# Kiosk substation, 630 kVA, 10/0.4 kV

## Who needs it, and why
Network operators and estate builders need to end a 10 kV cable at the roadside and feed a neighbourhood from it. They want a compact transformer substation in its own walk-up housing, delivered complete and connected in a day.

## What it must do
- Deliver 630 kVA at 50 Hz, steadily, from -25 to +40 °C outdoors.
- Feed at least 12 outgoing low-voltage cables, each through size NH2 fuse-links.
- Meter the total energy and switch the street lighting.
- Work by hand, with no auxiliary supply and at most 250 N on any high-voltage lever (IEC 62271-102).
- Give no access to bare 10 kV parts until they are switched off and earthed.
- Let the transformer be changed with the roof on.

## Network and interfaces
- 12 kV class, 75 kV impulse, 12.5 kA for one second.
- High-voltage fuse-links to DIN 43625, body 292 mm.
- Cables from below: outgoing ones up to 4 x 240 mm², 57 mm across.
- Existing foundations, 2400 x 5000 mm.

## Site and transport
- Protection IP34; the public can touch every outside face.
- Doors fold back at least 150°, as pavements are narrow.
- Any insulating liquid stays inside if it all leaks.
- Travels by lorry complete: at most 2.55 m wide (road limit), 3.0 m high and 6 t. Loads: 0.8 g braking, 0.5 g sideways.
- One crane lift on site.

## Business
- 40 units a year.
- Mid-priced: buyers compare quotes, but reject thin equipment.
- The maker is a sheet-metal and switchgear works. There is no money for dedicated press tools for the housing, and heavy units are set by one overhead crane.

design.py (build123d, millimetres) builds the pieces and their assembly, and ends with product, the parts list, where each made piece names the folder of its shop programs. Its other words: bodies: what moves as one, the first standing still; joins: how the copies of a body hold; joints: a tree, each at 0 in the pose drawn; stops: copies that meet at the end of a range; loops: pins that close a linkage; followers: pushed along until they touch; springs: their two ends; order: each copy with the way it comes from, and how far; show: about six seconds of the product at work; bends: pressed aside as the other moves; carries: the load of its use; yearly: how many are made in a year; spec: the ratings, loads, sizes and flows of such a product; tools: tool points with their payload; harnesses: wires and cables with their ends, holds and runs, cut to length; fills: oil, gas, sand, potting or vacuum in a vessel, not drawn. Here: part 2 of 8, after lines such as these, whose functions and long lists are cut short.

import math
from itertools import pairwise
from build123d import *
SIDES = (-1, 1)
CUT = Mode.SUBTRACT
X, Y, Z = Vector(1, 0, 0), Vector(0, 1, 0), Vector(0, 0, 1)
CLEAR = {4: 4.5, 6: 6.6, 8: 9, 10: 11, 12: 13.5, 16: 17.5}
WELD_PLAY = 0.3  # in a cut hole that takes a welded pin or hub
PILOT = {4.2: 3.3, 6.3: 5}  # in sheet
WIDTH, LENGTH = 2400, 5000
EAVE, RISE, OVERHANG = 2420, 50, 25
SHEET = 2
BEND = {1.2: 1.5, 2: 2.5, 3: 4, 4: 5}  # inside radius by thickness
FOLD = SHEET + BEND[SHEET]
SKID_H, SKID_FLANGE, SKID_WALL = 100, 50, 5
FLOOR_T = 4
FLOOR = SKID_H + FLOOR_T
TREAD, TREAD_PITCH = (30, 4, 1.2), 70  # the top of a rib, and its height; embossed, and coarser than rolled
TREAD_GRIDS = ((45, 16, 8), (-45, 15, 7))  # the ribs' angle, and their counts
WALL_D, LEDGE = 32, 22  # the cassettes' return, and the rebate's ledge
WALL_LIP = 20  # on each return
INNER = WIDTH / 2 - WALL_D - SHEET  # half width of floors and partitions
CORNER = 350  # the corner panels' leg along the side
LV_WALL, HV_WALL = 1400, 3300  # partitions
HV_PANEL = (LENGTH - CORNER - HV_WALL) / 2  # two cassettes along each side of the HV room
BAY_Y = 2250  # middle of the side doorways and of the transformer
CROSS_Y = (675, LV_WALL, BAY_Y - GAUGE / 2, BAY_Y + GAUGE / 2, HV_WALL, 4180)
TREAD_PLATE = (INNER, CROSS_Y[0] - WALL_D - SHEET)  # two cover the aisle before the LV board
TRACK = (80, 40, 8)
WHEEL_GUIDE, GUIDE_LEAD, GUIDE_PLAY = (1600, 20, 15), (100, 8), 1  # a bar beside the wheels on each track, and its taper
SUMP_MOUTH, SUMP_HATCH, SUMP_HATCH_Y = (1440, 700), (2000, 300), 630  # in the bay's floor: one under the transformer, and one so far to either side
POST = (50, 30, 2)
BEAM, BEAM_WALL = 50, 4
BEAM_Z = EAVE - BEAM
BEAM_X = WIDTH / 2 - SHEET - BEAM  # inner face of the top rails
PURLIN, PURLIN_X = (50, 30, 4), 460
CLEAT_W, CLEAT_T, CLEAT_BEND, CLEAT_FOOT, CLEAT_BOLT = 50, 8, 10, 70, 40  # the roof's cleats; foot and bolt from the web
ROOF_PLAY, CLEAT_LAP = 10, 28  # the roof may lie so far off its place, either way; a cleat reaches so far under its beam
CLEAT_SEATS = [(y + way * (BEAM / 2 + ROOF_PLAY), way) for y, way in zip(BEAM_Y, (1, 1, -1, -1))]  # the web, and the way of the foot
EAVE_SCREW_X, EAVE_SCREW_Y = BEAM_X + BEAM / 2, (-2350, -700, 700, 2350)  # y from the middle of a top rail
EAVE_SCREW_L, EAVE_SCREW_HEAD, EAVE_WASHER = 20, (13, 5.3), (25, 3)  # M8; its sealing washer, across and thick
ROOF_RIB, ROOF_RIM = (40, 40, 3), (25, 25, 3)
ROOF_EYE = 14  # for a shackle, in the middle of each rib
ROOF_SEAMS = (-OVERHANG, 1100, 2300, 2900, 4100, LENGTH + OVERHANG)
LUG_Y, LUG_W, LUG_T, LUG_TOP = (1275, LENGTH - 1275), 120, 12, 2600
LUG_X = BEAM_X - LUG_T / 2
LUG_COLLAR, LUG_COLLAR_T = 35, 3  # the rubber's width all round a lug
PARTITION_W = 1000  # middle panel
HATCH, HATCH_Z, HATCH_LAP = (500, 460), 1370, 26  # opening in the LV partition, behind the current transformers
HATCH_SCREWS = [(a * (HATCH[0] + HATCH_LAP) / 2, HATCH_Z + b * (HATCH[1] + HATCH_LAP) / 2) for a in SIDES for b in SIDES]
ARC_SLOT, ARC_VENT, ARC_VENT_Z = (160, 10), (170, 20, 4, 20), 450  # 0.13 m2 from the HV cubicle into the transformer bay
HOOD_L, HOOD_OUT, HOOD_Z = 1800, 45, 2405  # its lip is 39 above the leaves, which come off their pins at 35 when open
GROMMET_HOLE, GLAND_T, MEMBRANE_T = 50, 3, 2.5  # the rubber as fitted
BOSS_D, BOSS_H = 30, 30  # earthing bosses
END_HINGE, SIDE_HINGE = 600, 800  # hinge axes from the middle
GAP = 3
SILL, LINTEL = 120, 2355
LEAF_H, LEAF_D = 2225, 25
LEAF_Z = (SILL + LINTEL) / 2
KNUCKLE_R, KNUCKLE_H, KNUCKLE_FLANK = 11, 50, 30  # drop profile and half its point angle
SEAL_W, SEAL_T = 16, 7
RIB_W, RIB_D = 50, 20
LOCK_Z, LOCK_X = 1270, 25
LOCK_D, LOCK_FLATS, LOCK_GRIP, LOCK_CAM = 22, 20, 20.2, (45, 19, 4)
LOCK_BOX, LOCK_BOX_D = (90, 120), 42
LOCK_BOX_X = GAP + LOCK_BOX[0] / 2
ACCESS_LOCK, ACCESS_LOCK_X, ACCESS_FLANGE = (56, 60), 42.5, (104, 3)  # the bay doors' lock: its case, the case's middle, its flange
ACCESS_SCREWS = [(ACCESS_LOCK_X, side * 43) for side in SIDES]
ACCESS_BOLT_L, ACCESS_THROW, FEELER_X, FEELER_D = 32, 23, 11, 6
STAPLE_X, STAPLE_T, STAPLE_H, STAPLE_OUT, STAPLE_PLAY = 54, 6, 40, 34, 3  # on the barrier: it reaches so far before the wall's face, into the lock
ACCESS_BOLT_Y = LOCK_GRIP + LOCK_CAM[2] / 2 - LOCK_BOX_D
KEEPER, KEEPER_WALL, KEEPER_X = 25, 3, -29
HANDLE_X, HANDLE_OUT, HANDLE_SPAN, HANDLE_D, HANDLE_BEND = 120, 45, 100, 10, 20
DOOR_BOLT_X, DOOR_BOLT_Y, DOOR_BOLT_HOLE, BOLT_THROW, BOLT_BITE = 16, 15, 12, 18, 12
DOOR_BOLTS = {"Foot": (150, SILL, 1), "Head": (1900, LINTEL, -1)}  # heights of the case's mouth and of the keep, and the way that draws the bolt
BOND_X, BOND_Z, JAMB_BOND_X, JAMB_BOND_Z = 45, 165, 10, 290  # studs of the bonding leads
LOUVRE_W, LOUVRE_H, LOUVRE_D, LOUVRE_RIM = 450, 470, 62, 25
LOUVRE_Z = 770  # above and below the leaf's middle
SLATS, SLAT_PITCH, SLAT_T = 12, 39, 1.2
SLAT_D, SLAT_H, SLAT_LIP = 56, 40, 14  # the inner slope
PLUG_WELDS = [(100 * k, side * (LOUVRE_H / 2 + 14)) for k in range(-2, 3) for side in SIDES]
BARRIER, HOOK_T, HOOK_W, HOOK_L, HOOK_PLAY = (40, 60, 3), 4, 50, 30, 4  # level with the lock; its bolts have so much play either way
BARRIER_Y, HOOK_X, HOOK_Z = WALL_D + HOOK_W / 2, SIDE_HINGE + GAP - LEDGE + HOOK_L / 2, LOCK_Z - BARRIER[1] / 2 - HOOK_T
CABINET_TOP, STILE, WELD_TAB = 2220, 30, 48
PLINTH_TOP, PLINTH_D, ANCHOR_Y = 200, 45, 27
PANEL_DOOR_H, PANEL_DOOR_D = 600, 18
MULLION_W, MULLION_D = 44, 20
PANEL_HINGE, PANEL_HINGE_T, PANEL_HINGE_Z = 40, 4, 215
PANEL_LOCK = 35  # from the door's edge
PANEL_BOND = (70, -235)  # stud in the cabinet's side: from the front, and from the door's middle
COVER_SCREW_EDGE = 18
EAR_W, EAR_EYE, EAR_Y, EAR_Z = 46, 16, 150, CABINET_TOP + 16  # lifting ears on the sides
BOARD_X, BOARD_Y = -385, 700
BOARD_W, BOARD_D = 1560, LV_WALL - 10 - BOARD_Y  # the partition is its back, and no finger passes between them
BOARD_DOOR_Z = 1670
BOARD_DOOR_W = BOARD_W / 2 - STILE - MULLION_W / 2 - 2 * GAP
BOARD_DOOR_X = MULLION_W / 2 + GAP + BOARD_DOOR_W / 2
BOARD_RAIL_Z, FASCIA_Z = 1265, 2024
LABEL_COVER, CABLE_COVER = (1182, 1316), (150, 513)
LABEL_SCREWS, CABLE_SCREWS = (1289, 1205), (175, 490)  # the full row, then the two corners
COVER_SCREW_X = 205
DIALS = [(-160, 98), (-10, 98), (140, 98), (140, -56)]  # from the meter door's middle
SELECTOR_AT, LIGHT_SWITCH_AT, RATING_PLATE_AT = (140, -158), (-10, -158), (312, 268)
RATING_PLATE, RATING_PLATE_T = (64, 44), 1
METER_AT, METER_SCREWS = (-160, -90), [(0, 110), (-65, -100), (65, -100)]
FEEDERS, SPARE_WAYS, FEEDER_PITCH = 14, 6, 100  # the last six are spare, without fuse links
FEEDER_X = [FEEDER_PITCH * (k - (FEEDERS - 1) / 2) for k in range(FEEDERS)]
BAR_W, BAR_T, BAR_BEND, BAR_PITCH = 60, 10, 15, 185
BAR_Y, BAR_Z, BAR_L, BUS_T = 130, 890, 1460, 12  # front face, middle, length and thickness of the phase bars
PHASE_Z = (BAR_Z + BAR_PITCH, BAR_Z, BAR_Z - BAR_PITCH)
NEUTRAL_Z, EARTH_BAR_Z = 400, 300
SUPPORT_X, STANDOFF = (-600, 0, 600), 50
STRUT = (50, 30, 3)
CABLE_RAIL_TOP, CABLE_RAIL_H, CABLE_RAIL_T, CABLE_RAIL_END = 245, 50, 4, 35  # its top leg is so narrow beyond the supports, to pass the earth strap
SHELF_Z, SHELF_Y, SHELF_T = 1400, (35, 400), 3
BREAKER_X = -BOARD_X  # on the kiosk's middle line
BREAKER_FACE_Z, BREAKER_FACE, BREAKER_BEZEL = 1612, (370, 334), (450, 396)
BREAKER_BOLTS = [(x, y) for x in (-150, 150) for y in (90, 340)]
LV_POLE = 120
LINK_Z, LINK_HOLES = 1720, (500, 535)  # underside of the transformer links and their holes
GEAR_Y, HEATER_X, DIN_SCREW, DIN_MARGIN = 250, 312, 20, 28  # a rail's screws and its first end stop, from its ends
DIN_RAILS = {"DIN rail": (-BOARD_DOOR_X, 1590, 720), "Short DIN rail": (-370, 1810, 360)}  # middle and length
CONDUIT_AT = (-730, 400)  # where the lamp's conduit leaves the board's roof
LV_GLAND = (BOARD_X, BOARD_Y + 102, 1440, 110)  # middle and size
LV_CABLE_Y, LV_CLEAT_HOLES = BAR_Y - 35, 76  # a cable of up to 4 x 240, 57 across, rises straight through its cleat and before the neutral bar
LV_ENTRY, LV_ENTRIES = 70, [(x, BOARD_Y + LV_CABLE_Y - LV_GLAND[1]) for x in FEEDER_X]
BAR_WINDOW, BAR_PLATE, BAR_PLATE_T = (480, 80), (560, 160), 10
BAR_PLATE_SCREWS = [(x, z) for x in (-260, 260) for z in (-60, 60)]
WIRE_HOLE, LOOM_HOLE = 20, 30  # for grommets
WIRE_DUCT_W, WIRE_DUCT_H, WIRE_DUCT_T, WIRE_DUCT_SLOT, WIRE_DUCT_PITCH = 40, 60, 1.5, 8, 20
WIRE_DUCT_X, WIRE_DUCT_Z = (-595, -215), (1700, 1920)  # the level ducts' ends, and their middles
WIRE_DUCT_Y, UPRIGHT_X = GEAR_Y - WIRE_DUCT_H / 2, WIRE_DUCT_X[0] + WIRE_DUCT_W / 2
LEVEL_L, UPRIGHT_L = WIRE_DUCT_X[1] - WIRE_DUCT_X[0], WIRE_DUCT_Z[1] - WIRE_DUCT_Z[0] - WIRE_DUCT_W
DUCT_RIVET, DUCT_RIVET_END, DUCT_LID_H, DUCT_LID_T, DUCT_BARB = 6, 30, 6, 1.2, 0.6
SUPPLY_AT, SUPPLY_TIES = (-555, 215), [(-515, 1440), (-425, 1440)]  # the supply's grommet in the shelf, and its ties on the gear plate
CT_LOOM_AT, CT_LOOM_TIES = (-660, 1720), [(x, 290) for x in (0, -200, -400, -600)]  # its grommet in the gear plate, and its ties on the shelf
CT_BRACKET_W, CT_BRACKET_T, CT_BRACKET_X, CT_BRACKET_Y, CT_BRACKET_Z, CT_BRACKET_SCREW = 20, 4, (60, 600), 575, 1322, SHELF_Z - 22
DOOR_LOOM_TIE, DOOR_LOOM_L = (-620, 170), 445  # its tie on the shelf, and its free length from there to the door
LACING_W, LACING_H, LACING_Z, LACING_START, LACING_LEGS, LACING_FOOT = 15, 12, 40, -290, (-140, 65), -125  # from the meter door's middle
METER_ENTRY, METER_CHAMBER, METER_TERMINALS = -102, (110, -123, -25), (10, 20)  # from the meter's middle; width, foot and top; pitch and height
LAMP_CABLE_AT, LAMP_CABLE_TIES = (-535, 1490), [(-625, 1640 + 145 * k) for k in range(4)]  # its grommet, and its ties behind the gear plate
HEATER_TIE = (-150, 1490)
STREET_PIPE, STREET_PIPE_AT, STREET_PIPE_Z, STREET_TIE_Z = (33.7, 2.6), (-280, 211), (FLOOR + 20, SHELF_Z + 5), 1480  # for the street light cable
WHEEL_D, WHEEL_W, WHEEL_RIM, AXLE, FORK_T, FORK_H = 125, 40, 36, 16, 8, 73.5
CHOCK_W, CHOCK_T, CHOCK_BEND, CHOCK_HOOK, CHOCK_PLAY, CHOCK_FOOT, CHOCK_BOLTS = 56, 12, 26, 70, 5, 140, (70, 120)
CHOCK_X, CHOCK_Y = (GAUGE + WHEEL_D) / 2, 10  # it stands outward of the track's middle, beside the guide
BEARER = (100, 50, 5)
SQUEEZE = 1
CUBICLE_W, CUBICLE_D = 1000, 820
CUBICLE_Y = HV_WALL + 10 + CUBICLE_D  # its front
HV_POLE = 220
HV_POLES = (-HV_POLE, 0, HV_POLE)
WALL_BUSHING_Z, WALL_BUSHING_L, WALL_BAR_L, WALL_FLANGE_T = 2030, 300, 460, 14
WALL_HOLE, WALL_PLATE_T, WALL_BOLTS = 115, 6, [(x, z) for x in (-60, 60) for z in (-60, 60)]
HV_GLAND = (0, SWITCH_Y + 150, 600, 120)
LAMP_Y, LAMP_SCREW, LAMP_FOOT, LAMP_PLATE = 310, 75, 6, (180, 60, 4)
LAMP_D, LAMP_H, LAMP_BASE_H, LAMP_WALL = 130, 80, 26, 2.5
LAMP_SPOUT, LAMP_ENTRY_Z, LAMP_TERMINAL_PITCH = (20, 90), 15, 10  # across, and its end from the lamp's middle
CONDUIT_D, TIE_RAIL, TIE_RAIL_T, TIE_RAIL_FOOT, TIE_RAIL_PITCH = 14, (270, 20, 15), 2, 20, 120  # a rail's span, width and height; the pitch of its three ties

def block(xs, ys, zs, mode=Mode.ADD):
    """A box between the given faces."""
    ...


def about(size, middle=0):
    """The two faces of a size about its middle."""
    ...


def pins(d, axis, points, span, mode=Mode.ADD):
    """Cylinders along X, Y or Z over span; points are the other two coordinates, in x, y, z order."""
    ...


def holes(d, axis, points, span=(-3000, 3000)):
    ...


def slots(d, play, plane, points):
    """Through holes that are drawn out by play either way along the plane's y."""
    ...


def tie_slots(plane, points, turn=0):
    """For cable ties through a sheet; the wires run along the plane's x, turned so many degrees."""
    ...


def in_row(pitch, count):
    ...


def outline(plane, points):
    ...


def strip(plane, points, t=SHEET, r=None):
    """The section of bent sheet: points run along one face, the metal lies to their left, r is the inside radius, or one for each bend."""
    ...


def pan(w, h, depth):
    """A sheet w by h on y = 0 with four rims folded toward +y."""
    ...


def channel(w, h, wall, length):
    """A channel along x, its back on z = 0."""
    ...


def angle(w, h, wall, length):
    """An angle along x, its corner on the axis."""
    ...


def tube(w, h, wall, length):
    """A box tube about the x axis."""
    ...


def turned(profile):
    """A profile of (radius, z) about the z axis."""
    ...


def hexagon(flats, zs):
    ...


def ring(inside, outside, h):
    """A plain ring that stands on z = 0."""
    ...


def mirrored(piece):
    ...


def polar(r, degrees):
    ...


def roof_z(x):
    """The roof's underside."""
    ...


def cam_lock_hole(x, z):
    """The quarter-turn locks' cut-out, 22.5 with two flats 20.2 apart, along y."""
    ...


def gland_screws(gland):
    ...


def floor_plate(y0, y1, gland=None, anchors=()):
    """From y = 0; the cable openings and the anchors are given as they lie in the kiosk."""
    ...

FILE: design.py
def make_tread_plate():
    long, wide, h = TREAD
    ribs = [place * Rot(Z=turn) * Rot(X=90) for turn, *counts in TREAD_GRIDS for place in GridLocations(TREAD_PITCH, TREAD_PITCH, *counts)]
    with BuildPart() as part:
        block(*map(about, TREAD_PLATE), (0, FLOOR_T))
        for z, mode in ((FLOOR_T, Mode.ADD), (0, CUT)):
            with Locations((0, 0, z + h / 2)), Locations(*ribs):
                Wedge(long + 2 * h, h, wide + 2 * h, h, h, long + h, wide + h, mode=mode)
    return part.part


def make_lv_floor():
    return floor_plate(CROSS_Y[0], LV_WALL, LV_GLAND, [(BOARD_X + x, BOARD_Y + y) for x, y in anchor_points(BOARD_W, BOARD_D)])


def make_bay_floor():  # leaking oil runs through its openings into the sump, one to each room between the bearers
    with BuildPart() as part:
        add(floor_plate(LV_WALL, HV_WALL))
        for (w, d), y in ((SUMP_HATCH, -SUMP_HATCH_Y), (SUMP_MOUTH, 0), (SUMP_HATCH, SUMP_HATCH_Y)):
            block(about(w), about(d, BAY_Y + y - LV_WALL), (0, FLOOR_T), CUT)
    return part.part


def make_hv_floor():
    return floor_plate(HV_WALL, LENGTH - WALL_D - SHEET, HV_GLAND, [(x, CUBICLE_Y - y) for x, y in anchor_points(CUBICLE_W, CUBICLE_D)])


def gland_plate(gland, zs=(0, GLAND_T)):
    block(about(gland[2]), about(gland[3]), zs)
    holes(CLEAR[6], Z, gland_screws(gland))


def make_lv_gland_plate():
    with BuildPart() as part:
        gland_plate(LV_GLAND)
        holes(LV_ENTRY, Z, LV_ENTRIES)
    return part.part


def make_gland_membrane():  # clamped between floor and plate; it is punched a little under each cable's size, and keeps the spare ways shut
    with BuildPart() as part:
        gland_plate(LV_GLAND, about(MEMBRANE_T + SQUEEZE / 2, MEMBRANE_T / 2))
    return part.part


def make_hv_gland_plate():
    with BuildPart() as part:
        gland_plate(HV_GLAND)
        holes(GROMMET_HOLE, Z, [(x, 0) for x in HV_POLES])
    return part.part


def make_track():  # tapped M12 for a chock at either end, so that it serves front and rear
    with BuildPart() as part:
        tube(*TRACK, WIDTH - 2 * SKID_FLANGE)
        holes(12, Z, [(side * (CHOCK_X + x), CHOCK_Y) for side in SIDES for x in CHOCK_BOLTS], (0, TRACK[1]))
    return part.part


def make_wheel_guide():  # the wheels run along its face on y = 0
    (length, w, h), (lead, taper) = WHEEL_GUIDE, GUIDE_LEAD
    half = [(length / 2, -w), (length / 2, -taper), (length / 2 - lead, 0)]
    with BuildPart() as part:
        extrude(outline(Plane.XY, half + [(-x, y) for x, y in half[::-1]]), h)
    return part.part


def make_chock():  # its upright stops a wheel, and its hook holds the tank's bearer down
    hook = WHEEL_D / 2 + FORK_H + BEARER[1] + CHOCK_PLAY
    with BuildPart() as part:
        extrude(strip(Plane.XZ, [(-CHOCK_HOOK, hook), (0, hook), (0, 0), (CHOCK_FOOT, 0)], CHOCK_T, CHOCK_BEND), CHOCK_W / 2, both=True)
        holes(CLEAR[12], Z, [(x, 0) for x in CHOCK_BOLTS])
    return part.part


def make_earth_boss():  # tapped M12
    return ring(12, BOSS_D, BOSS_H)


# Walls and roof


def cut_to_roof():
    half = WIDTH / 2 + OVERHANG
    return outline(Plane.XZ, [(-half, roof_z(half)), (0, roof_z(0)), (half, roof_z(half)), (half, LUG_TOP), (-half, LUG_TOP)])


def make_right_corner_panel():
    x, edge = WIDTH / 2, END_HINGE + GAP + SHEET
    with BuildPart() as part:
        extrude(strip(Plane.XY.offset(SKID_H), [(edge, 0), (x, 0), (x, CORNER), (x - WALL_D, CORNER), (x - WALL_D, CORNER - WALL_LIP)]), EAVE + RISE - SKID_H)
        for face, reach in ((x, FOLD), (x - FOLD, WALL_LIP)):
            block((x - WALL_D, face), (CORNER - reach, CORNER), (BEAM_Z, EAVE + RISE), CUT)
        extrude(cut_to_roof(), CORNER, both=True, mode=CUT)
    return part.part


def make_left_corner_panel():
    return mirrored(make_right_corner_panel())


def wall_panel(w, doorway):
    """A cassette from x = 0; with doorway, that edge is plain and lies on a door post. The returns stop under the top rail."""
    with BuildPart() as part:
        start = [(SHEET, 0)] if doorway else [(WALL_LIP, WALL_D), (0, WALL_D), (0, 0)]
        extrude(strip(Plane.XY.offset(SKID_H), [*start, (w, 0), (w, WALL_D), (w - WALL_LIP, WALL_D)]), EAVE - SKID_H)
        block((0, w), (FOLD, WALL_D), (BEAM_Z, EAVE), CUT)
        for xs in [(0, FOLD), (w - FOLD, w)][doorway:]:
            block(xs, (0, WALL_D), (BEAM_Z, EAVE), CUT)
    return part.part


def make_left_lv_wall():
    return wall_panel(BAY_Y - SIDE_HINGE - GAP - CORNER, True)


def make_right_lv_wall():
    return mirrored(make_left_lv_wall())


def make_right_jamb_panel():
    return wall_panel(HV_WALL - BAY_Y - SIDE_HINGE - GAP, True)


def make_left_jamb_panel():
    return mirrored(make_right_jamb_panel())


def make_hv_wall():
    return wall_panel(HV_PANEL, False)


def make_right_door_jamb():
    """The door frame's upright; its ledge stops at the sill's and the header's."""
    with BuildPart() as part:
        extrude(strip(Plane.XY.offset(SKID_H), [(-LEDGE, WALL_D - SHEET), (0, WALL_D - SHEET), (0, 0)]), BEAM_Z - SKID_H)
        for zs in ((0, SILL + LEDGE), (LINTEL - LEDGE, EAVE)):
            block((-LEDGE, SHEET), (WALL_D - FOLD, WALL_D), zs, CUT)
        holes(6, Y, [(-GAP - JAMB_BOND_X, JAMB_BOND_Z)])  # stud of the door's bonding lead
    return part.part


def make_left_door_jamb():
    return mirrored(make_right_door_jamb())


def sill(hinge):
    with BuildPart() as part:
        section = strip(Plane.YZ, [(WALL_D - SHEET, SILL + LEDGE), (WALL_D - SHEET, SILL), (0, SILL), (0, SKID_H)])
        extrude(section, hinge + GAP, both=True)
        holes(DOOR_BOLT_HOLE, Z, [(-DOOR_BOLT_X, DOOR_BOLT_Y)])
    return part.part


def make_end_sill():
    return sill(END_HINGE)


def make_side_sill():
    return sill(SIDE_HINGE)


def header(hinge, top):
    section = strip(Plane.YZ, [(0, top), (0, LINTEL), (WALL_D - SHEET, LINTEL), (WALL_D - SHEET, LINTEL - LEDGE)])
    extrude(section, hinge + GAP, both=True)
    holes(DOOR_BOLT_HOLE, Z, [(-DOOR_BOLT_X, DOOR_BOLT_Y)])


def make_end_header():
    with BuildPart() as part:
        header(END_HINGE, EAVE + 2 * RISE)
        extrude(cut_to_roof(), WALL_D, both=True, mode=CUT)
    return part.part


def make_side_header():
    with BuildPart() as part:
        header(SIDE_HINGE, EAVE)
    return part.part


def make_drip_hood():
    with BuildPart() as part:
        extrude(strip(Plane.YZ, [(SHEET - HOOD_OUT, -16), (SHEET - HOOD_OUT, -6), (0, 0), (0, 13)]), HOOD_L / 2, both=True)
    return part.part


def make_door_post():
    with BuildPart() as part:
        tube(*POST, BEAM_Z - SKID_H)
    return part.part


def eave_screw_seat(y):
    """In a top rail's own axes; the screw stands square to the roof."""
    return Plane((y, 0, roof_z(EAVE_SCREW_X) - BEAM_Z - BEAM / 2), z_dir=(0, -RISE, WIDTH / 2))


def make_top_rail():
    with BuildPart() as part:
        tube(BEAM, BEAM, BEAM_WALL, LENGTH - 2 * FOLD)
        with Locations(*map(eave_screw_seat, EAVE_SCREW_Y)):  # drilled and tapped through the roof's holes at a trial fit, before painting
            Cylinder(8 / 2, BEAM / 2, mode=CUT)
    return part.part


def make_roof_beam():
    with BuildPart() as part:
        tube(BEAM, BEAM, BEAM_WALL, 2 * BEAM_X)
    return part.part


def lifting_plate(w, h, t, eye):
    """Stands on z = 0 across the x axis."""
    with BuildPart() as part:
        block(about(t), about(w), (0, h - w / 2))
        pins(w, X, [(0, h - w / 2)], about(t))
        holes(eye, X, [(0, h - w / 2)])
    return part.part


def make_lifting_lug():  # for upright slings from a spreader frame
    return lifting_plate(LUG_W, LUG_TOP - BEAM_Z, LUG_T, 50)


def make_lug_collar():  # closes the lug's slot in the roof against rain
    with BuildPart() as part:
        with BuildSketch():
            RectangleRounded(LUG_T + 2 * LUG_COLLAR, LUG_W + 2 * LUG_COLLAR, LUG_COLLAR / 2)
            Rectangle(LUG_T - SQUEEZE / 2, LUG_W - SQUEEZE / 2, mode=CUT)
        extrude(amount=LUG_COLLAR_T)
    return part.part


def partition(w):
    extrude(strip(Plane.XY.offset(FLOOR), [(-w / 2, WALL_D), (-w / 2, 0), (w / 2, 0), (w / 2, WALL_D)]), BEAM_Z - FLOOR)


def make_outer_partition():
    with BuildPart() as part:
        partition(INNER - PARTITION_W / 2)
    return part.part


def make_lv_partition():
    x, z = -LV_POLE / 2, LINK_Z + BAR_T / 2
    with BuildPart() as part:
        partition(PARTITION_W)
        block(about(BAR_WINDOW[0], x), (0, SHEET), about(BAR_WINDOW[1], z), CUT)  # one window for all four bars
        block(about(HATCH[0]), (0, SHEET), about(HATCH[1], HATCH_Z), CUT)
        holes(PILOT[6.3], Y, [(x + u, z + v) for u, v in BAR_PLATE_SCREWS] + HATCH_SCREWS)
    return part.part


def make_service_hatch():  # from the transformer bay to the back of the LV board
    with BuildPart() as part:
        block(about(HATCH[0] + 2 * HATCH_LAP), (0, SHEET), about(HATCH[1] + 2 * HATCH_LAP, HATCH_Z))
        fillet(part.edges().filter_by(Axis.Y), 5)
        holes(CLEAR[6], Y, HATCH_SCREWS)
    return part.part


def arc_vent():  # arc gas leaves the cubicle at the back, away from the operator
    with Locations(Plane.XZ), Locations((0, ARC_VENT_Z)), GridLocations(*ARC_VENT):
        Box(*ARC_SLOT, 2 * SHEET, mode=CUT)


def wall_bushing_holes(d):
    holes(WALL_HOLE, Y, [(x, WALL_BUSHING_Z) for x in HV_POLES])
    holes(d, Y, [(x + u, WALL_BUSHING_Z + v) for x in HV_POLES for u, v in WALL_BOLTS])


def make_hv_partition():
    with BuildPart() as part:
        partition(PARTITION_W)
        wall_bushing_holes(CLEAR[6])
        arc_vent()
    return part.part


def make_bushing_plate():  # stiffens the partition, and is tapped M6 for the wall bushings
    with BuildPart() as part:
        block(about(2 * HV_POLE + 160), (0, WALL_PLATE_T), about(160, WALL_BUSHING_Z))
        fillet(part.edges().filter_by(Axis.Y), 15)
        wall_bushing_holes(6)
    return part.part


def eave_screws():
    return [on_roof(side * EAVE_SCREW_X, LENGTH / 2 + y) for side in SIDES for y in EAVE_SCREW_Y]


def roof_sheet(k):
    """From y = 0, bent once at the ridge; z = 0 is the eave."""
    y0, y1 = ROOF_SEAMS[k : k + 2]
    half = WIDTH / 2 + OVERHANG
    with BuildPart() as part:
        extrude(strip(Plane.XZ, [(x, roof_z(x) - EAVE) for x in (-half, 0, half)]), y0 - y1)
        for y in LUG_Y:
            for side in SIDES if y0 < y < y1 else ():
                block(about(LUG_T + 2 * ROOF_PLAY, side * LUG_X), about(LUG_W + 2 * ROOF_PLAY, y - y0), (-RISE, RISE), CUT)
        for seat in eave_screws():
            if y0 < seat.position.Y < y1:
                with Locations(at(0, -y0, -EAVE) * seat):
                    Cylinder(CLEAR[10] / 2, 4 * SHEET, mode=CUT)
    return part.part


def make_front_roof_sheet():
    return roof_sheet(0)


def make_second_roof_sheet():
    return roof_sheet(1)


def make_middle_roof_sheet():
    return roof_sheet(2)


def make_fourth_roof_sheet():
    return roof_sheet(3)


def make_rear_roof_sheet():
    return roof_sheet(4)


def make_roof_rib():
    with BuildPart() as part:
        angle(*ROOF_RIB, 1190)
        holes(ROOF_EYE, Y, [(0, ROOF_RIB[1] / 2)])
    return part.part


def make_roof_rim():
    with BuildPart() as part:
        angle(*ROOF_RIM, 1150)
    return part.part


def make_purlin():
    with BuildPart() as part:
        tube(*PURLIN, LENGTH - 2 * (SHEET + ROOF_PLAY))
        holes(8, Z, [(y + way * CLEAT_BOLT - LENGTH / 2, 0) for y, way in CLEAT_SEATS], (-PURLIN[1], 0))  # tapped for the cleats
    return part.part


def make_roof_cleat():  # bolted under a purlin once the roof is on, it hooks under a beam, so no hole of the roof has to meet one of the housing
    with BuildPart() as part:
        points = [(CLEAT_FOOT, 0), (0, 0), (0, -BEAM), (-ROOF_PLAY - CLEAT_LAP, -BEAM)]
        extrude(strip(Plane.YZ, points, CLEAT_T, CLEAT_BEND), CLEAT_W / 2, both=True)
        holes(CLEAR[8], Z, [(0, CLEAT_BOLT)])
    return part.part


def make_eave_screw():  # its sealing washer lies on z = 0
    (flats, head), (washer, t) = EAVE_SCREW_HEAD, EAVE_WASHER
    with BuildPart() as part:
        hexagon(flats, (t, t + head))
        pins(washer, Z, [(0, 0)], (0, t))
        pins(8, Z, [(0, 0)], (t - EAVE_SCREW_L, 0))
    return part.part


def make_lamp_plate():
    with BuildPart() as part:
        block(about(LAMP_PLATE[0]), about(LAMP_PLATE[1]), (0, LAMP_PLATE[2]))
        holes(4, Z, [(side * LAMP_SCREW, 0) for side in SIDES])
    return part.part


def make_tie_rail():  # the lamp's conduit is tied along it
    span, w, h = TIE_RAIL
    half = [(span / 2 + TIE_RAIL_FOOT, TIE_RAIL_T), (span / 2, TIE_RAIL_T), (span / 2, h)]
    with BuildPart() as part:
        extrude(strip(Plane.XZ, half + [(-x, z) for x, z in half[::-1]], TIE_RAIL_T), w / 2, both=True)
    return part.part


def make_lamp():
    """The base, with its conduit entry and its terminals toward -y."""
    inside, spout = LAMP_D - 4 * LAMP_WALL, (-LAMP_SPOUT[1], -LAMP_D / 4)
    with BuildPart() as part:
        pins(LAMP_D, Z, [(0, 0)], (0, LAMP_BASE_H))
        pins(LAMP_D - 2 * LAMP_WALL, Z, [(0, 0)], (0, LAMP_BASE_H + 4))  # the diffuser's bayonet
        block(about(2 * LAMP_SCREW + 16), about(20), (0, LAMP_FOOT))
        holes(CLEAR[4], Z, [(side * LAMP_SCREW, 0) for side in SIDES])
        pins(LAMP_SPOUT[0], Y, [(0, LAMP_ENTRY_Z)], spout)
        holes(CONDUIT_D, Y, [(0, LAMP_ENTRY_Z)], spout)
        holes(inside, Z, [(0, 0)], (LAMP_WALL, LAMP_H))
        block(about(3 * LAMP_TERMINAL_PITCH), (0, 18), (0, LAMP_ENTRY_Z + 6))
        holes(5, Y, [(x, LAMP_ENTRY_Z) for x in in_row(LAMP_TERMINAL_PITCH, 3)], (0, 8))
    return part.part


def make_lamp_diffuser():
    with BuildPart() as part:
        pins(LAMP_D, Z, [(0, 0)], (LAMP_BASE_H, LAMP_H))
        fillet(part.edges().group_by(Axis.Z)[-1], 50)
        offset(amount=-LAMP_WALL, openings=part.faces().sort_by(Axis.Z)[0])
    return part.part


# Doors


def leaf(hinge, side):
    """A pan about its middle, hinged on that side; the hole in its lower rim drains it, and a left leaf's bolts pass both rims."""
    with BuildPart() as part:
        pan(hinge - 2 * GAP, LEAF_H, LEAF_D)
        holes(DOOR_BOLT_HOLE, Z, [(-side * (hinge / 2 - DOOR_BOLT_X), DOOR_BOLT_Y)], (-LEAF_H, LEAF_H if side < 0 else 0))
        holes(6, Y, [(side * (hinge / 2 - BOND_X), BOND_Z - LEAF_Z)])
        for z in (-LOUVRE_Z, LOUVRE_Z) if hinge == SIDE_HINGE else ():
            block(about(LOUVRE_W + 4), (0, SHEET), about(LOUVRE_H + 4, z), CUT)
    return part.part


def make_left_end_leaf():
    return leaf(END_HINGE, -1)


def make_right_end_leaf():
    return leaf(END_HINGE, 1)


def make_left_side_leaf():
    return leaf(SIDE_HINGE, -1)


def make_right_side_leaf():
    x, z = -SIDE_HINGE / 2, LOCK_Z - LEAF_Z
    with BuildPart() as part:
        add(leaf(SIDE_HINGE, 1))
        block(about(ACCESS_LOCK[0] + 1, x + ACCESS_LOCK_X), (0, SHEET), about(ACCESS_LOCK[1] + 1, z), CUT)  # the lock goes into its box from behind
        holes(PILOT[6.3], Y, [(x + u, z + v) for u, v in ACCESS_SCREWS])
    return part.part


def leaf_rib(length):
    with BuildPart() as part:
        extrude(strip(Plane.XY, [(RIB_W / 2, 0), (RIB_W / 2, RIB_D), (-RIB_W / 2, RIB_D), (-RIB_W / 2, 0)]), length / 2, both=True)
    return part.part


def make_end_leaf_rib():
    return leaf_rib(LEAF_H - 75)


def make_side_leaf_rib():  # between the louvres
    return leaf_rib(2 * LOUVRE_Z - LOUVRE_H - 90)


def make_lap_strip():
    """Boxes in the left leaf's free edge, with its bolts, and laps behind the right leaf."""
    x, y = -2 * DOOR_BOLT_X, LEAF_D + SHEET
    with BuildPart() as part:
        extrude(strip(Plane.XY, [(12, y), (x, y), (x, SHEET)]), LEAF_H / 2 - LEDGE, both=True)
        for mouth, _, way in DOOR_BOLTS.values():
            block(about(7, -DOOR_BOLT_X), (LEAF_D, y), [mouth - LEAF_Z + way * z for z in (26, 34 + BOLT_THROW)], CUT)
    return part.part


def knuckle(h):
    """Drop profile with its point toward +x; one flank is welded on."""
    x, y = polar(KNUCKLE_R, 90 - KNUCKLE_FLANK)
    point = KNUCKLE_R / math.sin(math.radians(KNUCKLE_FLANK))
    with BuildSketch() as section:
        with BuildLine():
            ThreePointArc((x, y), (-KNUCKLE_R, 0), (x, -y))
            Polyline((x, -y), (point, 0), (x, y))
        make_face()
        fillet(section.vertices().sort_by(Axis.X)[-1], 2)
    extrude(section.sketch, h, dir=Z)


def make_frame_knuckle():
    with BuildPart() as part:
        knuckle(-KNUCKLE_H)
        pins(12, Z, [(0, 0)], (0, 35))
    return part.part


def make_leaf_knuckle():
    with BuildPart() as part:
        knuckle(KNUCKLE_H)
        holes(12.1, Z, [(0, 0)], (0, 37))
    return part.part


def make_lock_box():
    with BuildPart() as part:
        pan(*LOCK_BOX, LOCK_BOX_D)
        cam_lock_hole(LOCK_X - LOCK_BOX_X, 0)
        block((-LOCK_BOX[0], 0), (LOCK_GRIP - 2, LOCK_GRIP + LOCK_CAM[2] + 0.5), (-48, 12), CUT)  # the cam swings out here, and bears on the edge
    return part.part


def access_bolt(xs, play=0, mode=Mode.ADD):
    _, w, t = LOCK_CAM
    block(xs, about(t + play, ACCESS_BOLT_Y), about(w + play), mode)

def make_access_lock():
    """It keeps the interlock's key until its bolt is shot through the barrier's staple, and the bolt moves only while that staple and the other leaf's lap strip press its feelers in."""
    (w, h), (flange, t), floor = ACCESS_LOCK, ACCESS_FLANGE, -STAPLE_OUT - STAPLE_PLAY
    with BuildPart() as part:
        block(about(w, ACCESS_LOCK_X), (SHEET - LOCK_BOX_D, SHEET), about(h))
        block((FEELER_X - FEELER_D / 2 - 0.5, ACCESS_LOCK_X + w / 2), (SHEET, SHEET + t), about(flange))
        pins(FEELER_D, Y, [(FEELER_X, 0)], (SHEET, LEAF_D))
        pins(LOCK_FLATS, Y, [(LOCK_X, 0)], (-LOCK_BOX_D - 2.5, 0))
        block(about(2.3, LOCK_X), (-LOCK_BOX_D - 2.5, 14 - LOCK_BOX_D), about(7.8), CUT)  # keyway
        block(about(STAPLE_T + 2 * STAPLE_PLAY, STAPLE_X), (floor, SHEET + t), about(STAPLE_H + 2 * STAPLE_PLAY), CUT)
        pins(FEELER_D, Y, [(STAPLE_X, 0)], (floor, -STAPLE_OUT))
        access_bolt(about(w, ACCESS_LOCK_X), 0.2, CUT)
        holes(CLEAR[6], Y, ACCESS_SCREWS)
    return part.part


def make_access_bolt():
    with BuildPart() as part:
        access_bolt(about(ACCESS_BOLT_L, STAPLE_X))
        chamfer(part.edges().group_by(Axis.X)[-1], 1)
    return part.part


def make_lock_staple():  # it ties the right leaf to the housing, and that leaf holds the left one by its lap strip
    with BuildPart() as part:
        block(about(STAPLE_T), (-STAPLE_OUT, BARRIER_Y - BARRIER[0] / 2), about(STAPLE_H))
        chamfer(part.edges().filter_by(Axis.X).group_by(Axis.Y)[0], 5)
        access_bolt(about(STAPLE_T), 2 * STAPLE_PLAY, CUT)
    return part.part


def make_lock_keeper():
    with BuildPart() as part:
        channel(KEEPER, KEEPER, KEEPER_WALL, 60)
    return part.part


def bent_rod(d, points, radius):
    with BuildPart() as part:
        with BuildLine():
            path = FilletPolyline(*points, radius=radius)
        with BuildSketch(Plane(points[0], z_dir=Vector(points[1]) - Vector(points[0]))):
            Circle(d / 2)
        sweep(path=path)
    return part.part


def make_door_handle():
    y, z = HANDLE_D / 2 - HANDLE_OUT, HANDLE_SPAN / 2
    return bent_rod(HANDLE_D, [(0, 0, -z), (0, y, -z), (0, y, z), (0, 0, z)], HANDLE_BEND)


def make_door_bolt_case():
    with BuildPart() as part:
        block(about(16), (SHEET - DOOR_BOLT_Y, 8), (0, 90))
        holes(10.4, Z, [(0, 0)])
        block(about(6.4), (0, 8), (27, 33 + BOLT_THROW), CUT)
    return part.part


def door_bolt(mouth, keep, way):  # shot
    with BuildPart() as part:
        pins(10, Z, [(0, 0)], (way * (keep - mouth) - BOLT_BITE, 70))
        chamfer(part.edges().group_by(Axis.Z)[0], 2)
        pins(6, Y, [(0, 30)], (0, 22))
    return part.part


def make_foot_bolt():
    return door_bolt(*DOOR_BOLTS["Foot"])


def make_head_bolt():
    return door_bolt(*DOOR_BOLTS["Head"])


def door_seal(hinge):
    """One strip, laid round the rebate."""
    with BuildPart() as part:
        for rim, mode in ((0, Mode.ADD), (SEAL_W, CUT)):
            block(about(2 * (hinge - 1 - rim)), (-SEAL_T, 0), (SILL + GAP + rim, LINTEL - GAP - rim), mode)
    return part.part


def make_end_seal():
    return door_seal(END_HINGE)


def make_side_seal():
    return door_seal(SIDE_HINGE)


def make_louvre_frame():
    with BuildPart() as part:
        with BuildSketch(Plane.XZ):
            RectangleRounded(LOUVRE_W + 2 * LOUVRE_RIM, LOUVRE_H + 2 * LOUVRE_RIM, 3)
            Rectangle(LOUVRE_W - 2 * SHEET, LOUVRE_H - 2 * SHEET, mode=CUT)
        extrude(amount=SHEET)
        holes(7, Y, PLUG_WELDS)
    return part.part


def make_louvre_slat():
    """A chevron: it sheds rain, and no straight wire passes between two."""
    low, high = about(SLAT_H)
    points = [(SLAT_D, low), (SLAT_D, low + SLAT_LIP), (SLAT_D / 2, high), (0, low + SLAT_LIP), (0, low)]
    with BuildPart() as part:
        extrude(strip(Plane.YZ, points, SLAT_T), LOUVRE_W / 2 - SLAT_T, both=True)
    return part.part


def make_louvre_screen():
    """A slotted tray: its side rims carry the slats, and a third closes it above the highest."""
    x, y, z, fold = LOUVRE_W / 2, LOUVRE_D + SLAT_T, LOUVRE_H / 2, SLAT_T + BEND[SLAT_T]
    with BuildPart() as part:
        extrude(strip(Plane.XY.offset(-z), [(x, 0), (x, y), (-x, y), (-x, 0)], SLAT_T), LOUVRE_H - fold, dir=Z)
        extrude(strip(Plane.YZ, [(y, 0), (y, z), (0, z)], SLAT_T), x - fold, both=True)
        with Locations(Plane.XZ.offset(-y)):
            with GridLocations(144, 11, 3, 41):
                Box(138, 8, 4 * SLAT_T, mode=CUT)
    return part.part


def make_barrier_hook():
    with BuildPart() as part:
        extrude(strip(Plane.YZ, [(0, 60), (0, 0), (HOOK_W, 0), (HOOK_W, 32)], HOOK_T), HOOK_L / 2, both=True)
        slots(CLEAR[8], HOOK_PLAY, Plane.YX, [(HOOK_W / 2, 0)])
    return part.part


def make_barrier():  # bolted into its hooks, across the doorway
    with BuildPart() as part:
        tube(*BARRIER, 2 * HOOK_X + HOOK_L)
        holes(8, Z, [(side * HOOK_X, 0) for side in SIDES], (-BARRIER[1], 0))
    return part.part


# Cabinet sheet metal, for the LV board and the HV cubicle


def anchor_points(w, d):
    return [(side * (w / 2 - 90), y) for side in SIDES for y in (ANCHOR_Y, d - ANCHOR_Y)]


def cabinet_side(d, screws, door_z):
    """Outer face on x = 0; both flanges have the same holes, so that it serves left and right."""
    section = strip(Plane.XY.offset(FLOOR), [(STILE, d / 2), (0, d / 2), (0, -d / 2), (STILE, -d / 2)])
    extrude(section, CABINET_TOP - SHEET - FLOOR)
    ears = [(side * EAR_Y, EAR_Z) for side in SIDES]
    for y, z in ears:
        block((0, SHEET), about(EAR_W, y), (CABINET_TOP - SHEET, z))
    pins(EAR_W, X, ears, (0, SHEET))
    holes(EAR_EYE, X, ears)
    holes(PILOT[6.3], Y, [(COVER_SCREW_EDGE, z) for z in screws])
    holes(6, X, [(side * (d / 2 - PANEL_BOND[0]), door_z + PANEL_BOND[1]) for side in SIDES])  # stud of the door's bonding lead


def weld_tabs(w, depth):
    """The lower rim runs on behind the stiles and turns up to lap on the sides."""
    x = w / 2 - SHEET
    extrude(strip(Plane.XZ.offset(-depth), [(-x, WELD_TAB), (-x, 0), (x, 0), (x, WELD_TAB)]), depth - FOLD - SHEET)


def cabinet_rail(w, z0, z1, screws_z=None):
    with BuildPart() as part:
        extrude(strip(Plane.YZ, [(MULLION_D, z1 - z0), (0, z1 - z0), (0, 0), (MULLION_D, 0)]), w / 2 - STILE, both=True)
        weld_tabs(w, MULLION_D)
        if screws_z:
            holes(PILOT[6.3], Y, [(side * COVER_SCREW_X, screws_z - z0) for side in SIDES])
    return part.part


def cabinet_plinth(w, screws_z):
    with BuildPart() as part:
        extrude(strip(Plane.YZ, [(0, PLINTH_TOP - FLOOR), (0, 0), (PLINTH_D, 0)]), w / 2 - STILE, both=True)
        weld_tabs(w, PLINTH_D)
        holes(PILOT[6.3], Y, [(side * COVER_SCREW_X, screws_z - FLOOR) for side in SIDES])
        holes(CLEAR[8], Z, anchor_points(w, 0)[::2])
    return part.part


def roof_slots(w, d):  # they let heat out at the back
    with Locations((0, d / 4, SHEET / 2)):
        with GridLocations(w / 5, 20, 4, 6):
            Box(w / 6, 6, SHEET, mode=CUT)


def cover_screws(w, rows, edges):
    edge = w / 2 - COVER_SCREW_EDGE
    return [(side * x, z) for side in SIDES for x, zs in ((edge, (*rows, *edges)), (COVER_SCREW_X, rows)) for z in zs]


def cover(w, zs, screws):
    block(about(w - 12), (-SHEET, 0), zs)
    holes(CLEAR[6], Y, screws)


def panel_door_stud(w, side):
    return Vector(side * (w / 2 - 40), 0, -PANEL_HINGE_Z - 50)


def panel_door(w, side):
    """A pan about its middle, hinged on that side."""
    pan(w, PANEL_DOOR_H, PANEL_DOOR_D)
    cam_lock_hole(-side * (w / 2 - PANEL_LOCK), 0)
    stud = panel_door_stud(w, side)
    holes(6, Y, [(stud.X, stud.Z)])


def panel_hinge_leaf(way, knuckles):
    """Lies on y = 0 and reaches along way from the axis."""
    with BuildPart() as part:
        block((way * (PANEL_HINGE_T + 2), way * PANEL_HINGE / 2), (-PANEL_HINGE_T, 0), about(PANEL_HINGE))
        for zs in knuckles:
            block((0, way * PANEL_HINGE / 2), (-PANEL_HINGE_T, 0), zs)
            pins(2 * PANEL_HINGE_T + 1, Z, [(0, -PANEL_HINGE_T - 1)], zs)
        pins(4 if way > 0 else 4.1, Z, [(0, -PANEL_HINGE_T - 1)], about(PANEL_HINGE), Mode.ADD if way > 0 else CUT)
    return part.part


def make_fixed_hinge_leaf():
    return panel_hinge_leaf(1, [(side * PANEL_HINGE / 4, side * PANEL_HINGE / 2) for side in SIDES])


def make_moving_hinge_leaf():
    return panel_hinge_leaf(-1, [about(PANEL_HINGE / 2 - 0.2)])


# LV board


def make_board_side():
    with BuildPart() as part:
        cabinet_side(BOARD_D, LABEL_SCREWS + CABLE_SCREWS, BOARD_DOOR_Z)
    return part.part


def make_board_plinth():
    return cabinet_plinth(BOARD_W, CABLE_SCREWS[0])


def make_board_middle_rail():
    return cabinet_rail(BOARD_W, BOARD_RAIL_Z, BOARD_DOOR_Z - PANEL_DOOR_H / 2 - GAP, LABEL_SCREWS[0])


def make_board_top_rail():
    return cabinet_rail(BOARD_W, BOARD_DOOR_Z + PANEL_DOOR_H / 2 + GAP, FASCIA_Z)


def make_board_fascia():
    return cabinet_rail(BOARD_W, FASCIA_Z, CABINET_TOP - SHEET)


def make_board_roof():
    with BuildPart() as part:
        block(about(BOARD_W), about(BOARD_D), (0, SHEET))
        roof_slots(BOARD_W, BOARD_D)
        with GridLocations(BOARD_W, 2 * EAR_Y, 2, 2):
            Box(2 * (SHEET + WELD_PLAY), EAR_W + 2 * WELD_PLAY, 2 * SHEET, mode=CUT)  # for the lifting ears
        holes(20.2, Z, [(CONDUIT_AT[0], CONDUIT_AT[1] - BOARD_D / 2)])  # EN 62444 hole for an M20 gland
    return part.part


def make_mullion():
    x = MULLION_W / 2
    with BuildPart() as part:
        extrude(strip(Plane.XY, [(-x, MULLION_D), (-x, 0), (x, 0), (x, MULLION_D)]), PANEL_DOOR_H / 2 + GAP, both=True)
    return part.part


def make_feeder_blank():
    with BuildPart() as part:
        block(about(BOARD_W / 2 - STILE - FEEDERS * FEEDER_PITCH / 2), (0, SHEET), (0, BOARD_RAIL_Z - PLINTH_TOP))
    return part.part


def make_label_cover():
    with BuildPart() as part:
        cover(BOARD_W, LABEL_COVER, cover_screws(BOARD_W, LABEL_SCREWS[:1], LABEL_SCREWS[1:]))
    return part.part


def make_cable_cover():
    with BuildPart() as part:
        cover(BOARD_W, CABLE_COVER, cover_screws(BOARD_W, CABLE_SCREWS[:1], CABLE_SCREWS[1:]))
    return part.part


def make_meter_door():
    with BuildPart() as part:
        panel_door(BOARD_DOOR_W, -1)
        for x, z in DIALS:
            block(about(68, x), (0, SHEET), about(68, z), CUT)  # IEC 61554 cut-out for a 72 bezel
        holes(22.5, Y, [SELECTOR_AT, LIGHT_SWITCH_AT])  # IEC 60947-5-1 hole for 22 mm devices
        holes(CLEAR[4], Y, [(METER_AT[0] + x, METER_AT[1] + z) for x, z in METER_SCREWS])
        holes(LOOM_HOLE, Y, [(METER_AT[0], METER_AT[1] + METER_ENTRY)])  # wires, behind the terminal cover
    return part.part


def bezel_screws():
    return [(a * (BREAKER_BEZEL[0] / 2 - 16), b * (BREAKER_BEZEL[1] / 2 - 14)) for a in SIDES for b in SIDES]


def make_breaker_door():
    x, z = BREAKER_X - BOARD_DOOR_X, BREAKER_FACE_Z - BOARD_DOOR_Z
    with BuildPart() as part:
        panel_door(BOARD_DOOR_W, 1)
        block(about(BREAKER_FACE[0] + 12, x), (0, SHEET), about(BREAKER_FACE[1] + 8, z), CUT)
        holes(CLEAR[4], Y, [(x + u, z + v) for u, v in bezel_screws()])
    return part.part


def make_rating_plate():
    with BuildPart() as part:
        with BuildSketch():
            RectangleRounded(*RATING_PLATE, 2)
        extrude(amount=RATING_PLATE_T)
    return part.part


def make_breaker_shelf():
    y0, y1 = SHELF_Y
    with BuildPart() as part:
        extrude(strip(Plane.YZ, [(y1, -40), (y1, 0), (y0, 0), (y0, -40)], SHELF_T), BOARD_W / 2 - SHEET, both=True)
        holes(CLEAR[10], Z, [(BREAKER_X + x, y) for x, y in BREAKER_BOLTS])
        holes(LOOM_HOLE, Z, [SUPPLY_AT])
        holes(STREET_PIPE[0] + WELD_PLAY, Z, [STREET_PIPE_AT])
        holes(6, Y, [(x, CT_BRACKET_SCREW - SHELF_Z) for x in CT_BRACKET_X], (y1 - SHELF_T, y1))
        tie_slots(Plane.XY, CT_LOOM_TIES)
        tie_slots(Plane.XY, [DOOR_LOOM_TIE], 90)
    return part.part


def on_gear_plate(x, z, along=X):
    return facing((x, GEAR_Y, z), -Y, along)


def din_screws(rail):
    x, z, length = DIN_RAILS[rail]
    return [(u, z) for u in about(length - 2 * DIN_SCREW, x)]


def make_gear_plate():
    """Back and side of the meter compartment."""
    face = Plane(on_gear_plate(0, -SHELF_Z))
    rivets = [(x, z) for x in about(LEVEL_L - 2 * DUCT_RIVET_END, sum(WIRE_DUCT_X) / 2) for z in WIRE_DUCT_Z]
    rivets += [(UPRIGHT_X, z) for z in about(UPRIGHT_L - 2 * DUCT_RIVET_END, sum(WIRE_DUCT_Z) / 2)]
    screws = [point for rail in DIN_RAILS for point in din_screws(rail)]
    with BuildPart() as part:
        extrude(strip(Plane.XY, [(SHEET - BOARD_W / 2, GEAR_Y), (0, GEAR_Y), (0, SHELF_Y[0])]), CABINET_TOP - SHEET - SHELF_Z)
        for d, points in ((PILOT[4.2], screws), (DUCT_RIVET, rivets), (LOOM_HOLE, [CT_LOOM_AT]), (WIRE_HOLE, [LAMP_CABLE_AT])):
            holes(d, Y, [(x, z - SHELF_Z) for x, z in points])
        tie_slots(face, [*SUPPLY_TIES, HEATER_TIE])
        tie_slots(face, [*LAMP_CABLE_TIES, (STREET_PIPE_AT[0], STREET_TIE_Z)], 90)
    return part.part


def panel_grommet(hole, bore, t):
    """In a sheet that lies on z = 0; its small lip is pushed through."""
    r = hole / 2
    with BuildPart() as part:
        turned([(bore / 2, -2), (r + 1.5, -2), (r + 1.5, 0), (r, 0), (r, t), (r + 2.5, t), (r + 2.5, t + 2), (bore / 2, t + 2)])
    return part.part


def make_wire_grommet():
    return panel_grommet(WIRE_HOLE, 15, SHEET)


def make_loom_grommet():
    return panel_grommet(LOOM_HOLE, 24, SHEET)


def make_shelf_grommet():
    return panel_grommet(LOOM_HOLE, 24, SHELF_T)


def make_floor_grommet():  # shut until the street light cable is pushed through it
    ring = panel_grommet(LOOM_HOLE, 24, FLOOR_T)
    with BuildPart() as part:
        add(ring)
        pins(LOOM_HOLE, Z, [(0, 0)], (FLOOR_T + 1, FLOOR_T + 2))
    return part.part


def make_street_pipe():  # leads the street light cable up behind the bare bars
    d, wall = STREET_PIPE
    return ring(d - 2 * wall, d, STREET_PIPE_Z[1] - STREET_PIPE_Z[0])


def make_pipe_bush():  # its ribs give to the pipe's bore
    d, wall = STREET_PIPE
    with BuildPart() as part:
        pins(d - 2 * wall - 1, Z, [(0, 0)], (-14, 0))
        for z in (-3, -7, -11):
            pins(d - 2 * wall + 0.5, Z, [(0, 0)], about(1.5, z))
        pins(d, Z, [(0, 0)], (0, 3))
        holes(25, Z, [(0, 0)])
        fillet(part.edges().group_by(Axis.Z)[-1], 2)
    return part.part


def make_conduit_gland():
    with BuildPart() as part:
        pins(20, Z, [(0, 0)], (-10, 26))
        hexagon(24, (0, 6))
        holes(CONDUIT_D, Z, [(0, 0)])
    return part.part


def make_gland_nut():
    with BuildPart() as part:
        hexagon(26, (-SHEET - 6, -SHEET))
        holes(20, Z, [(0, 0)])
    return part.part


def make_ct_bracket():
    """Carries the loom behind the current transformers; y = 0 is the shelf's rear flange, z = 0 the top of its level part."""
    w, t, span = CT_BRACKET_W, CT_BRACKET_T, CT_BRACKET_X[1] - CT_BRACKET_X[0]
    reach, screw = CT_BRACKET_Y - SHELF_Y[1], CT_BRACKET_SCREW - CT_BRACKET_Z
    with BuildPart() as part:
        extrude(strip(Plane.YZ, [(0, screw + w / 2), (0, -t), (reach + w / 2, -t)], t), (span + w) / 2, both=True)
        block(about(span - w), (0, reach - w / 2), (-t, screw + w), CUT)
        holes(CLEAR[6], Y, [(x, screw) for x in about(span)])
    return part.part


def make_lacing_frame():
    """Stands on three feet inside the meter door, whose loom is tied along it."""
    bar = [(LACING_START, 0), (LACING_START, LACING_H), (LACING_LEGS[-1] + LACING_W / 2, LACING_H)]
    with BuildPart() as part:
        extrude(strip(Plane.XY.offset(LACING_Z), bar), LACING_W / 2, both=True)
        for x in LACING_LEGS:
            extrude(strip(Plane.YZ.offset(x), [(LACING_H, LACING_Z), (LACING_H, LACING_FOOT), (0, LACING_FOOT)]), LACING_W / 2, both=True)
    return part.part


def duct_lid(length):
    """Its barbs lie in grooves of the duct's walls."""
    x, top, foot = WIRE_DUCT_W / 2, WIRE_DUCT_H, WIRE_DUCT_H - DUCT_LID_H
    inside = x - DUCT_LID_T
    half = [(x, top), (x, foot), (inside, foot), (inside - DUCT_BARB, foot + 1), (inside - DUCT_BARB, foot + 2), (inside, foot + 2), (inside, top - DUCT_LID_T)]
    with BuildPart() as part:
        extrude(outline(Plane.YZ, half + [(-y, z) for y, z in half[::-1]]), length / 2, both=True)
    return part.part


def wire_duct(length, windows=()):
    """Along x, its back on z = 0; a finger is broken out at each window: its place, and its side."""
    t, x, foot = WIRE_DUCT_T, WIRE_DUCT_W / 2, WIRE_DUCT_H - DUCT_LID_H
    neck, top = x - DUCT_LID_T, WIRE_DUCT_H - DUCT_LID_T
    half = [(x, 0), (x, foot - 2), (neck, foot), (neck, top), (neck - t, top), (neck - t, foot), (x - t, foot - 2), (x - t, t)]
    lid, r = duct_lid(length), DUCT_RIVET / 2
    with BuildPart() as rivet:
        turned([(0, -8), (r - 1, -8), (r + DUCT_BARB, -SHEET), (r, -SHEET), (r, t), (2 * r, t), (2 * r, 2 * t), (0, 2 * t)])
        for sizes in ((r, 4 * r), (4 * r, r)):
            block(*map(about, sizes), (-8, 0), CUT)
    with BuildPart() as part:
        extrude(outline(Plane.YZ, half + [(-y, z) for y, z in half[::-1]]), length / 2, both=True)
        add(lid, mode=CUT)
        with Locations((0, 0, 12 + WIRE_DUCT_H / 2)):
            with GridLocations(WIRE_DUCT_PITCH, 0, length // WIRE_DUCT_PITCH, 1):
                Box(WIRE_DUCT_SLOT, WIRE_DUCT_W, WIRE_DUCT_H, mode=CUT)
            for place, side in windows:
                with Locations((place, side * x)):
                    Box(WIRE_DUCT_PITCH, x, WIRE_DUCT_H, mode=CUT)
        with GridLocations(length - 2 * DUCT_RIVET_END, 0, 2, 1):
            add(rivet.part)
    return part.part


def level_duct(name, upright_side):
    windows = [(duct_window(end), -ROW_SIDE[end.split()[1]]) for end in DUCT_BRANCHES[name]] + [(UPRIGHT_X, upright_side)]
    return wire_duct(LEVEL_L, [(x - sum(WIRE_DUCT_X) / 2, side) for x, side in windows])


def make_lower_duct():
    return level_duct("Lower duct", 1)


def make_upper_duct():
    return level_duct("Upper duct", -1)


def make_upright_duct():
    return wire_duct(UPRIGHT_L)


def make_level_lid():
    return duct_lid(LEVEL_L)


def make_upright_lid():
    return duct_lid(UPRIGHT_L)


def make_bar_support():
    z0, z1 = CABLE_RAIL_TOP, SHELF_Z - SHELF_T
    with BuildPart() as part:
        channel(*STRUT, z1 - z0)
        holes(CLEAR[10], Z, [(z - (z0 + z1) / 2, 0) for z in (*PHASE_Z, NEUTRAL_Z, EARTH_BAR_Z)])
    return part.part


def make_cable_rail():
    """Its face, on y = 0, is flush with the bars and has two holes for each feeder's cleat; its top, on z = 0, carries the bar supports."""
    deep, half = BUS_T + STANDOFF + STRUT[1] + CABLE_RAIL_T, BOARD_W / 2 - SHEET
    with BuildPart() as part:
        extrude(strip(Plane.YZ, [(deep, 0), (0, 0), (0, -CABLE_RAIL_H)], CABLE_RAIL_T), half, both=True)
        x, y = STREET_PIPE_AT[0], STREET_PIPE_AT[1] - BAR_Y
        holes(STREET_PIPE[0] + WELD_PLAY, Z, [(x, y)])
        block(about(STREET_PIPE[0] + WELD_PLAY, x), (y, deep), (-CABLE_RAIL_T, 0), CUT)
        for side in SIDES:
            block((side * (SUPPORT_X[-1] + STRUT[0]), side * half), (CABLE_RAIL_END, deep), (-CABLE_RAIL_T, 0), CUT)
            holes(CLEAR[8], Y, [(x + side * LV_CLEAT_HOLES / 2, -CABLE_RAIL_H / 2 - CABLE_RAIL_T) for x in FEEDER_X])
    return part.part
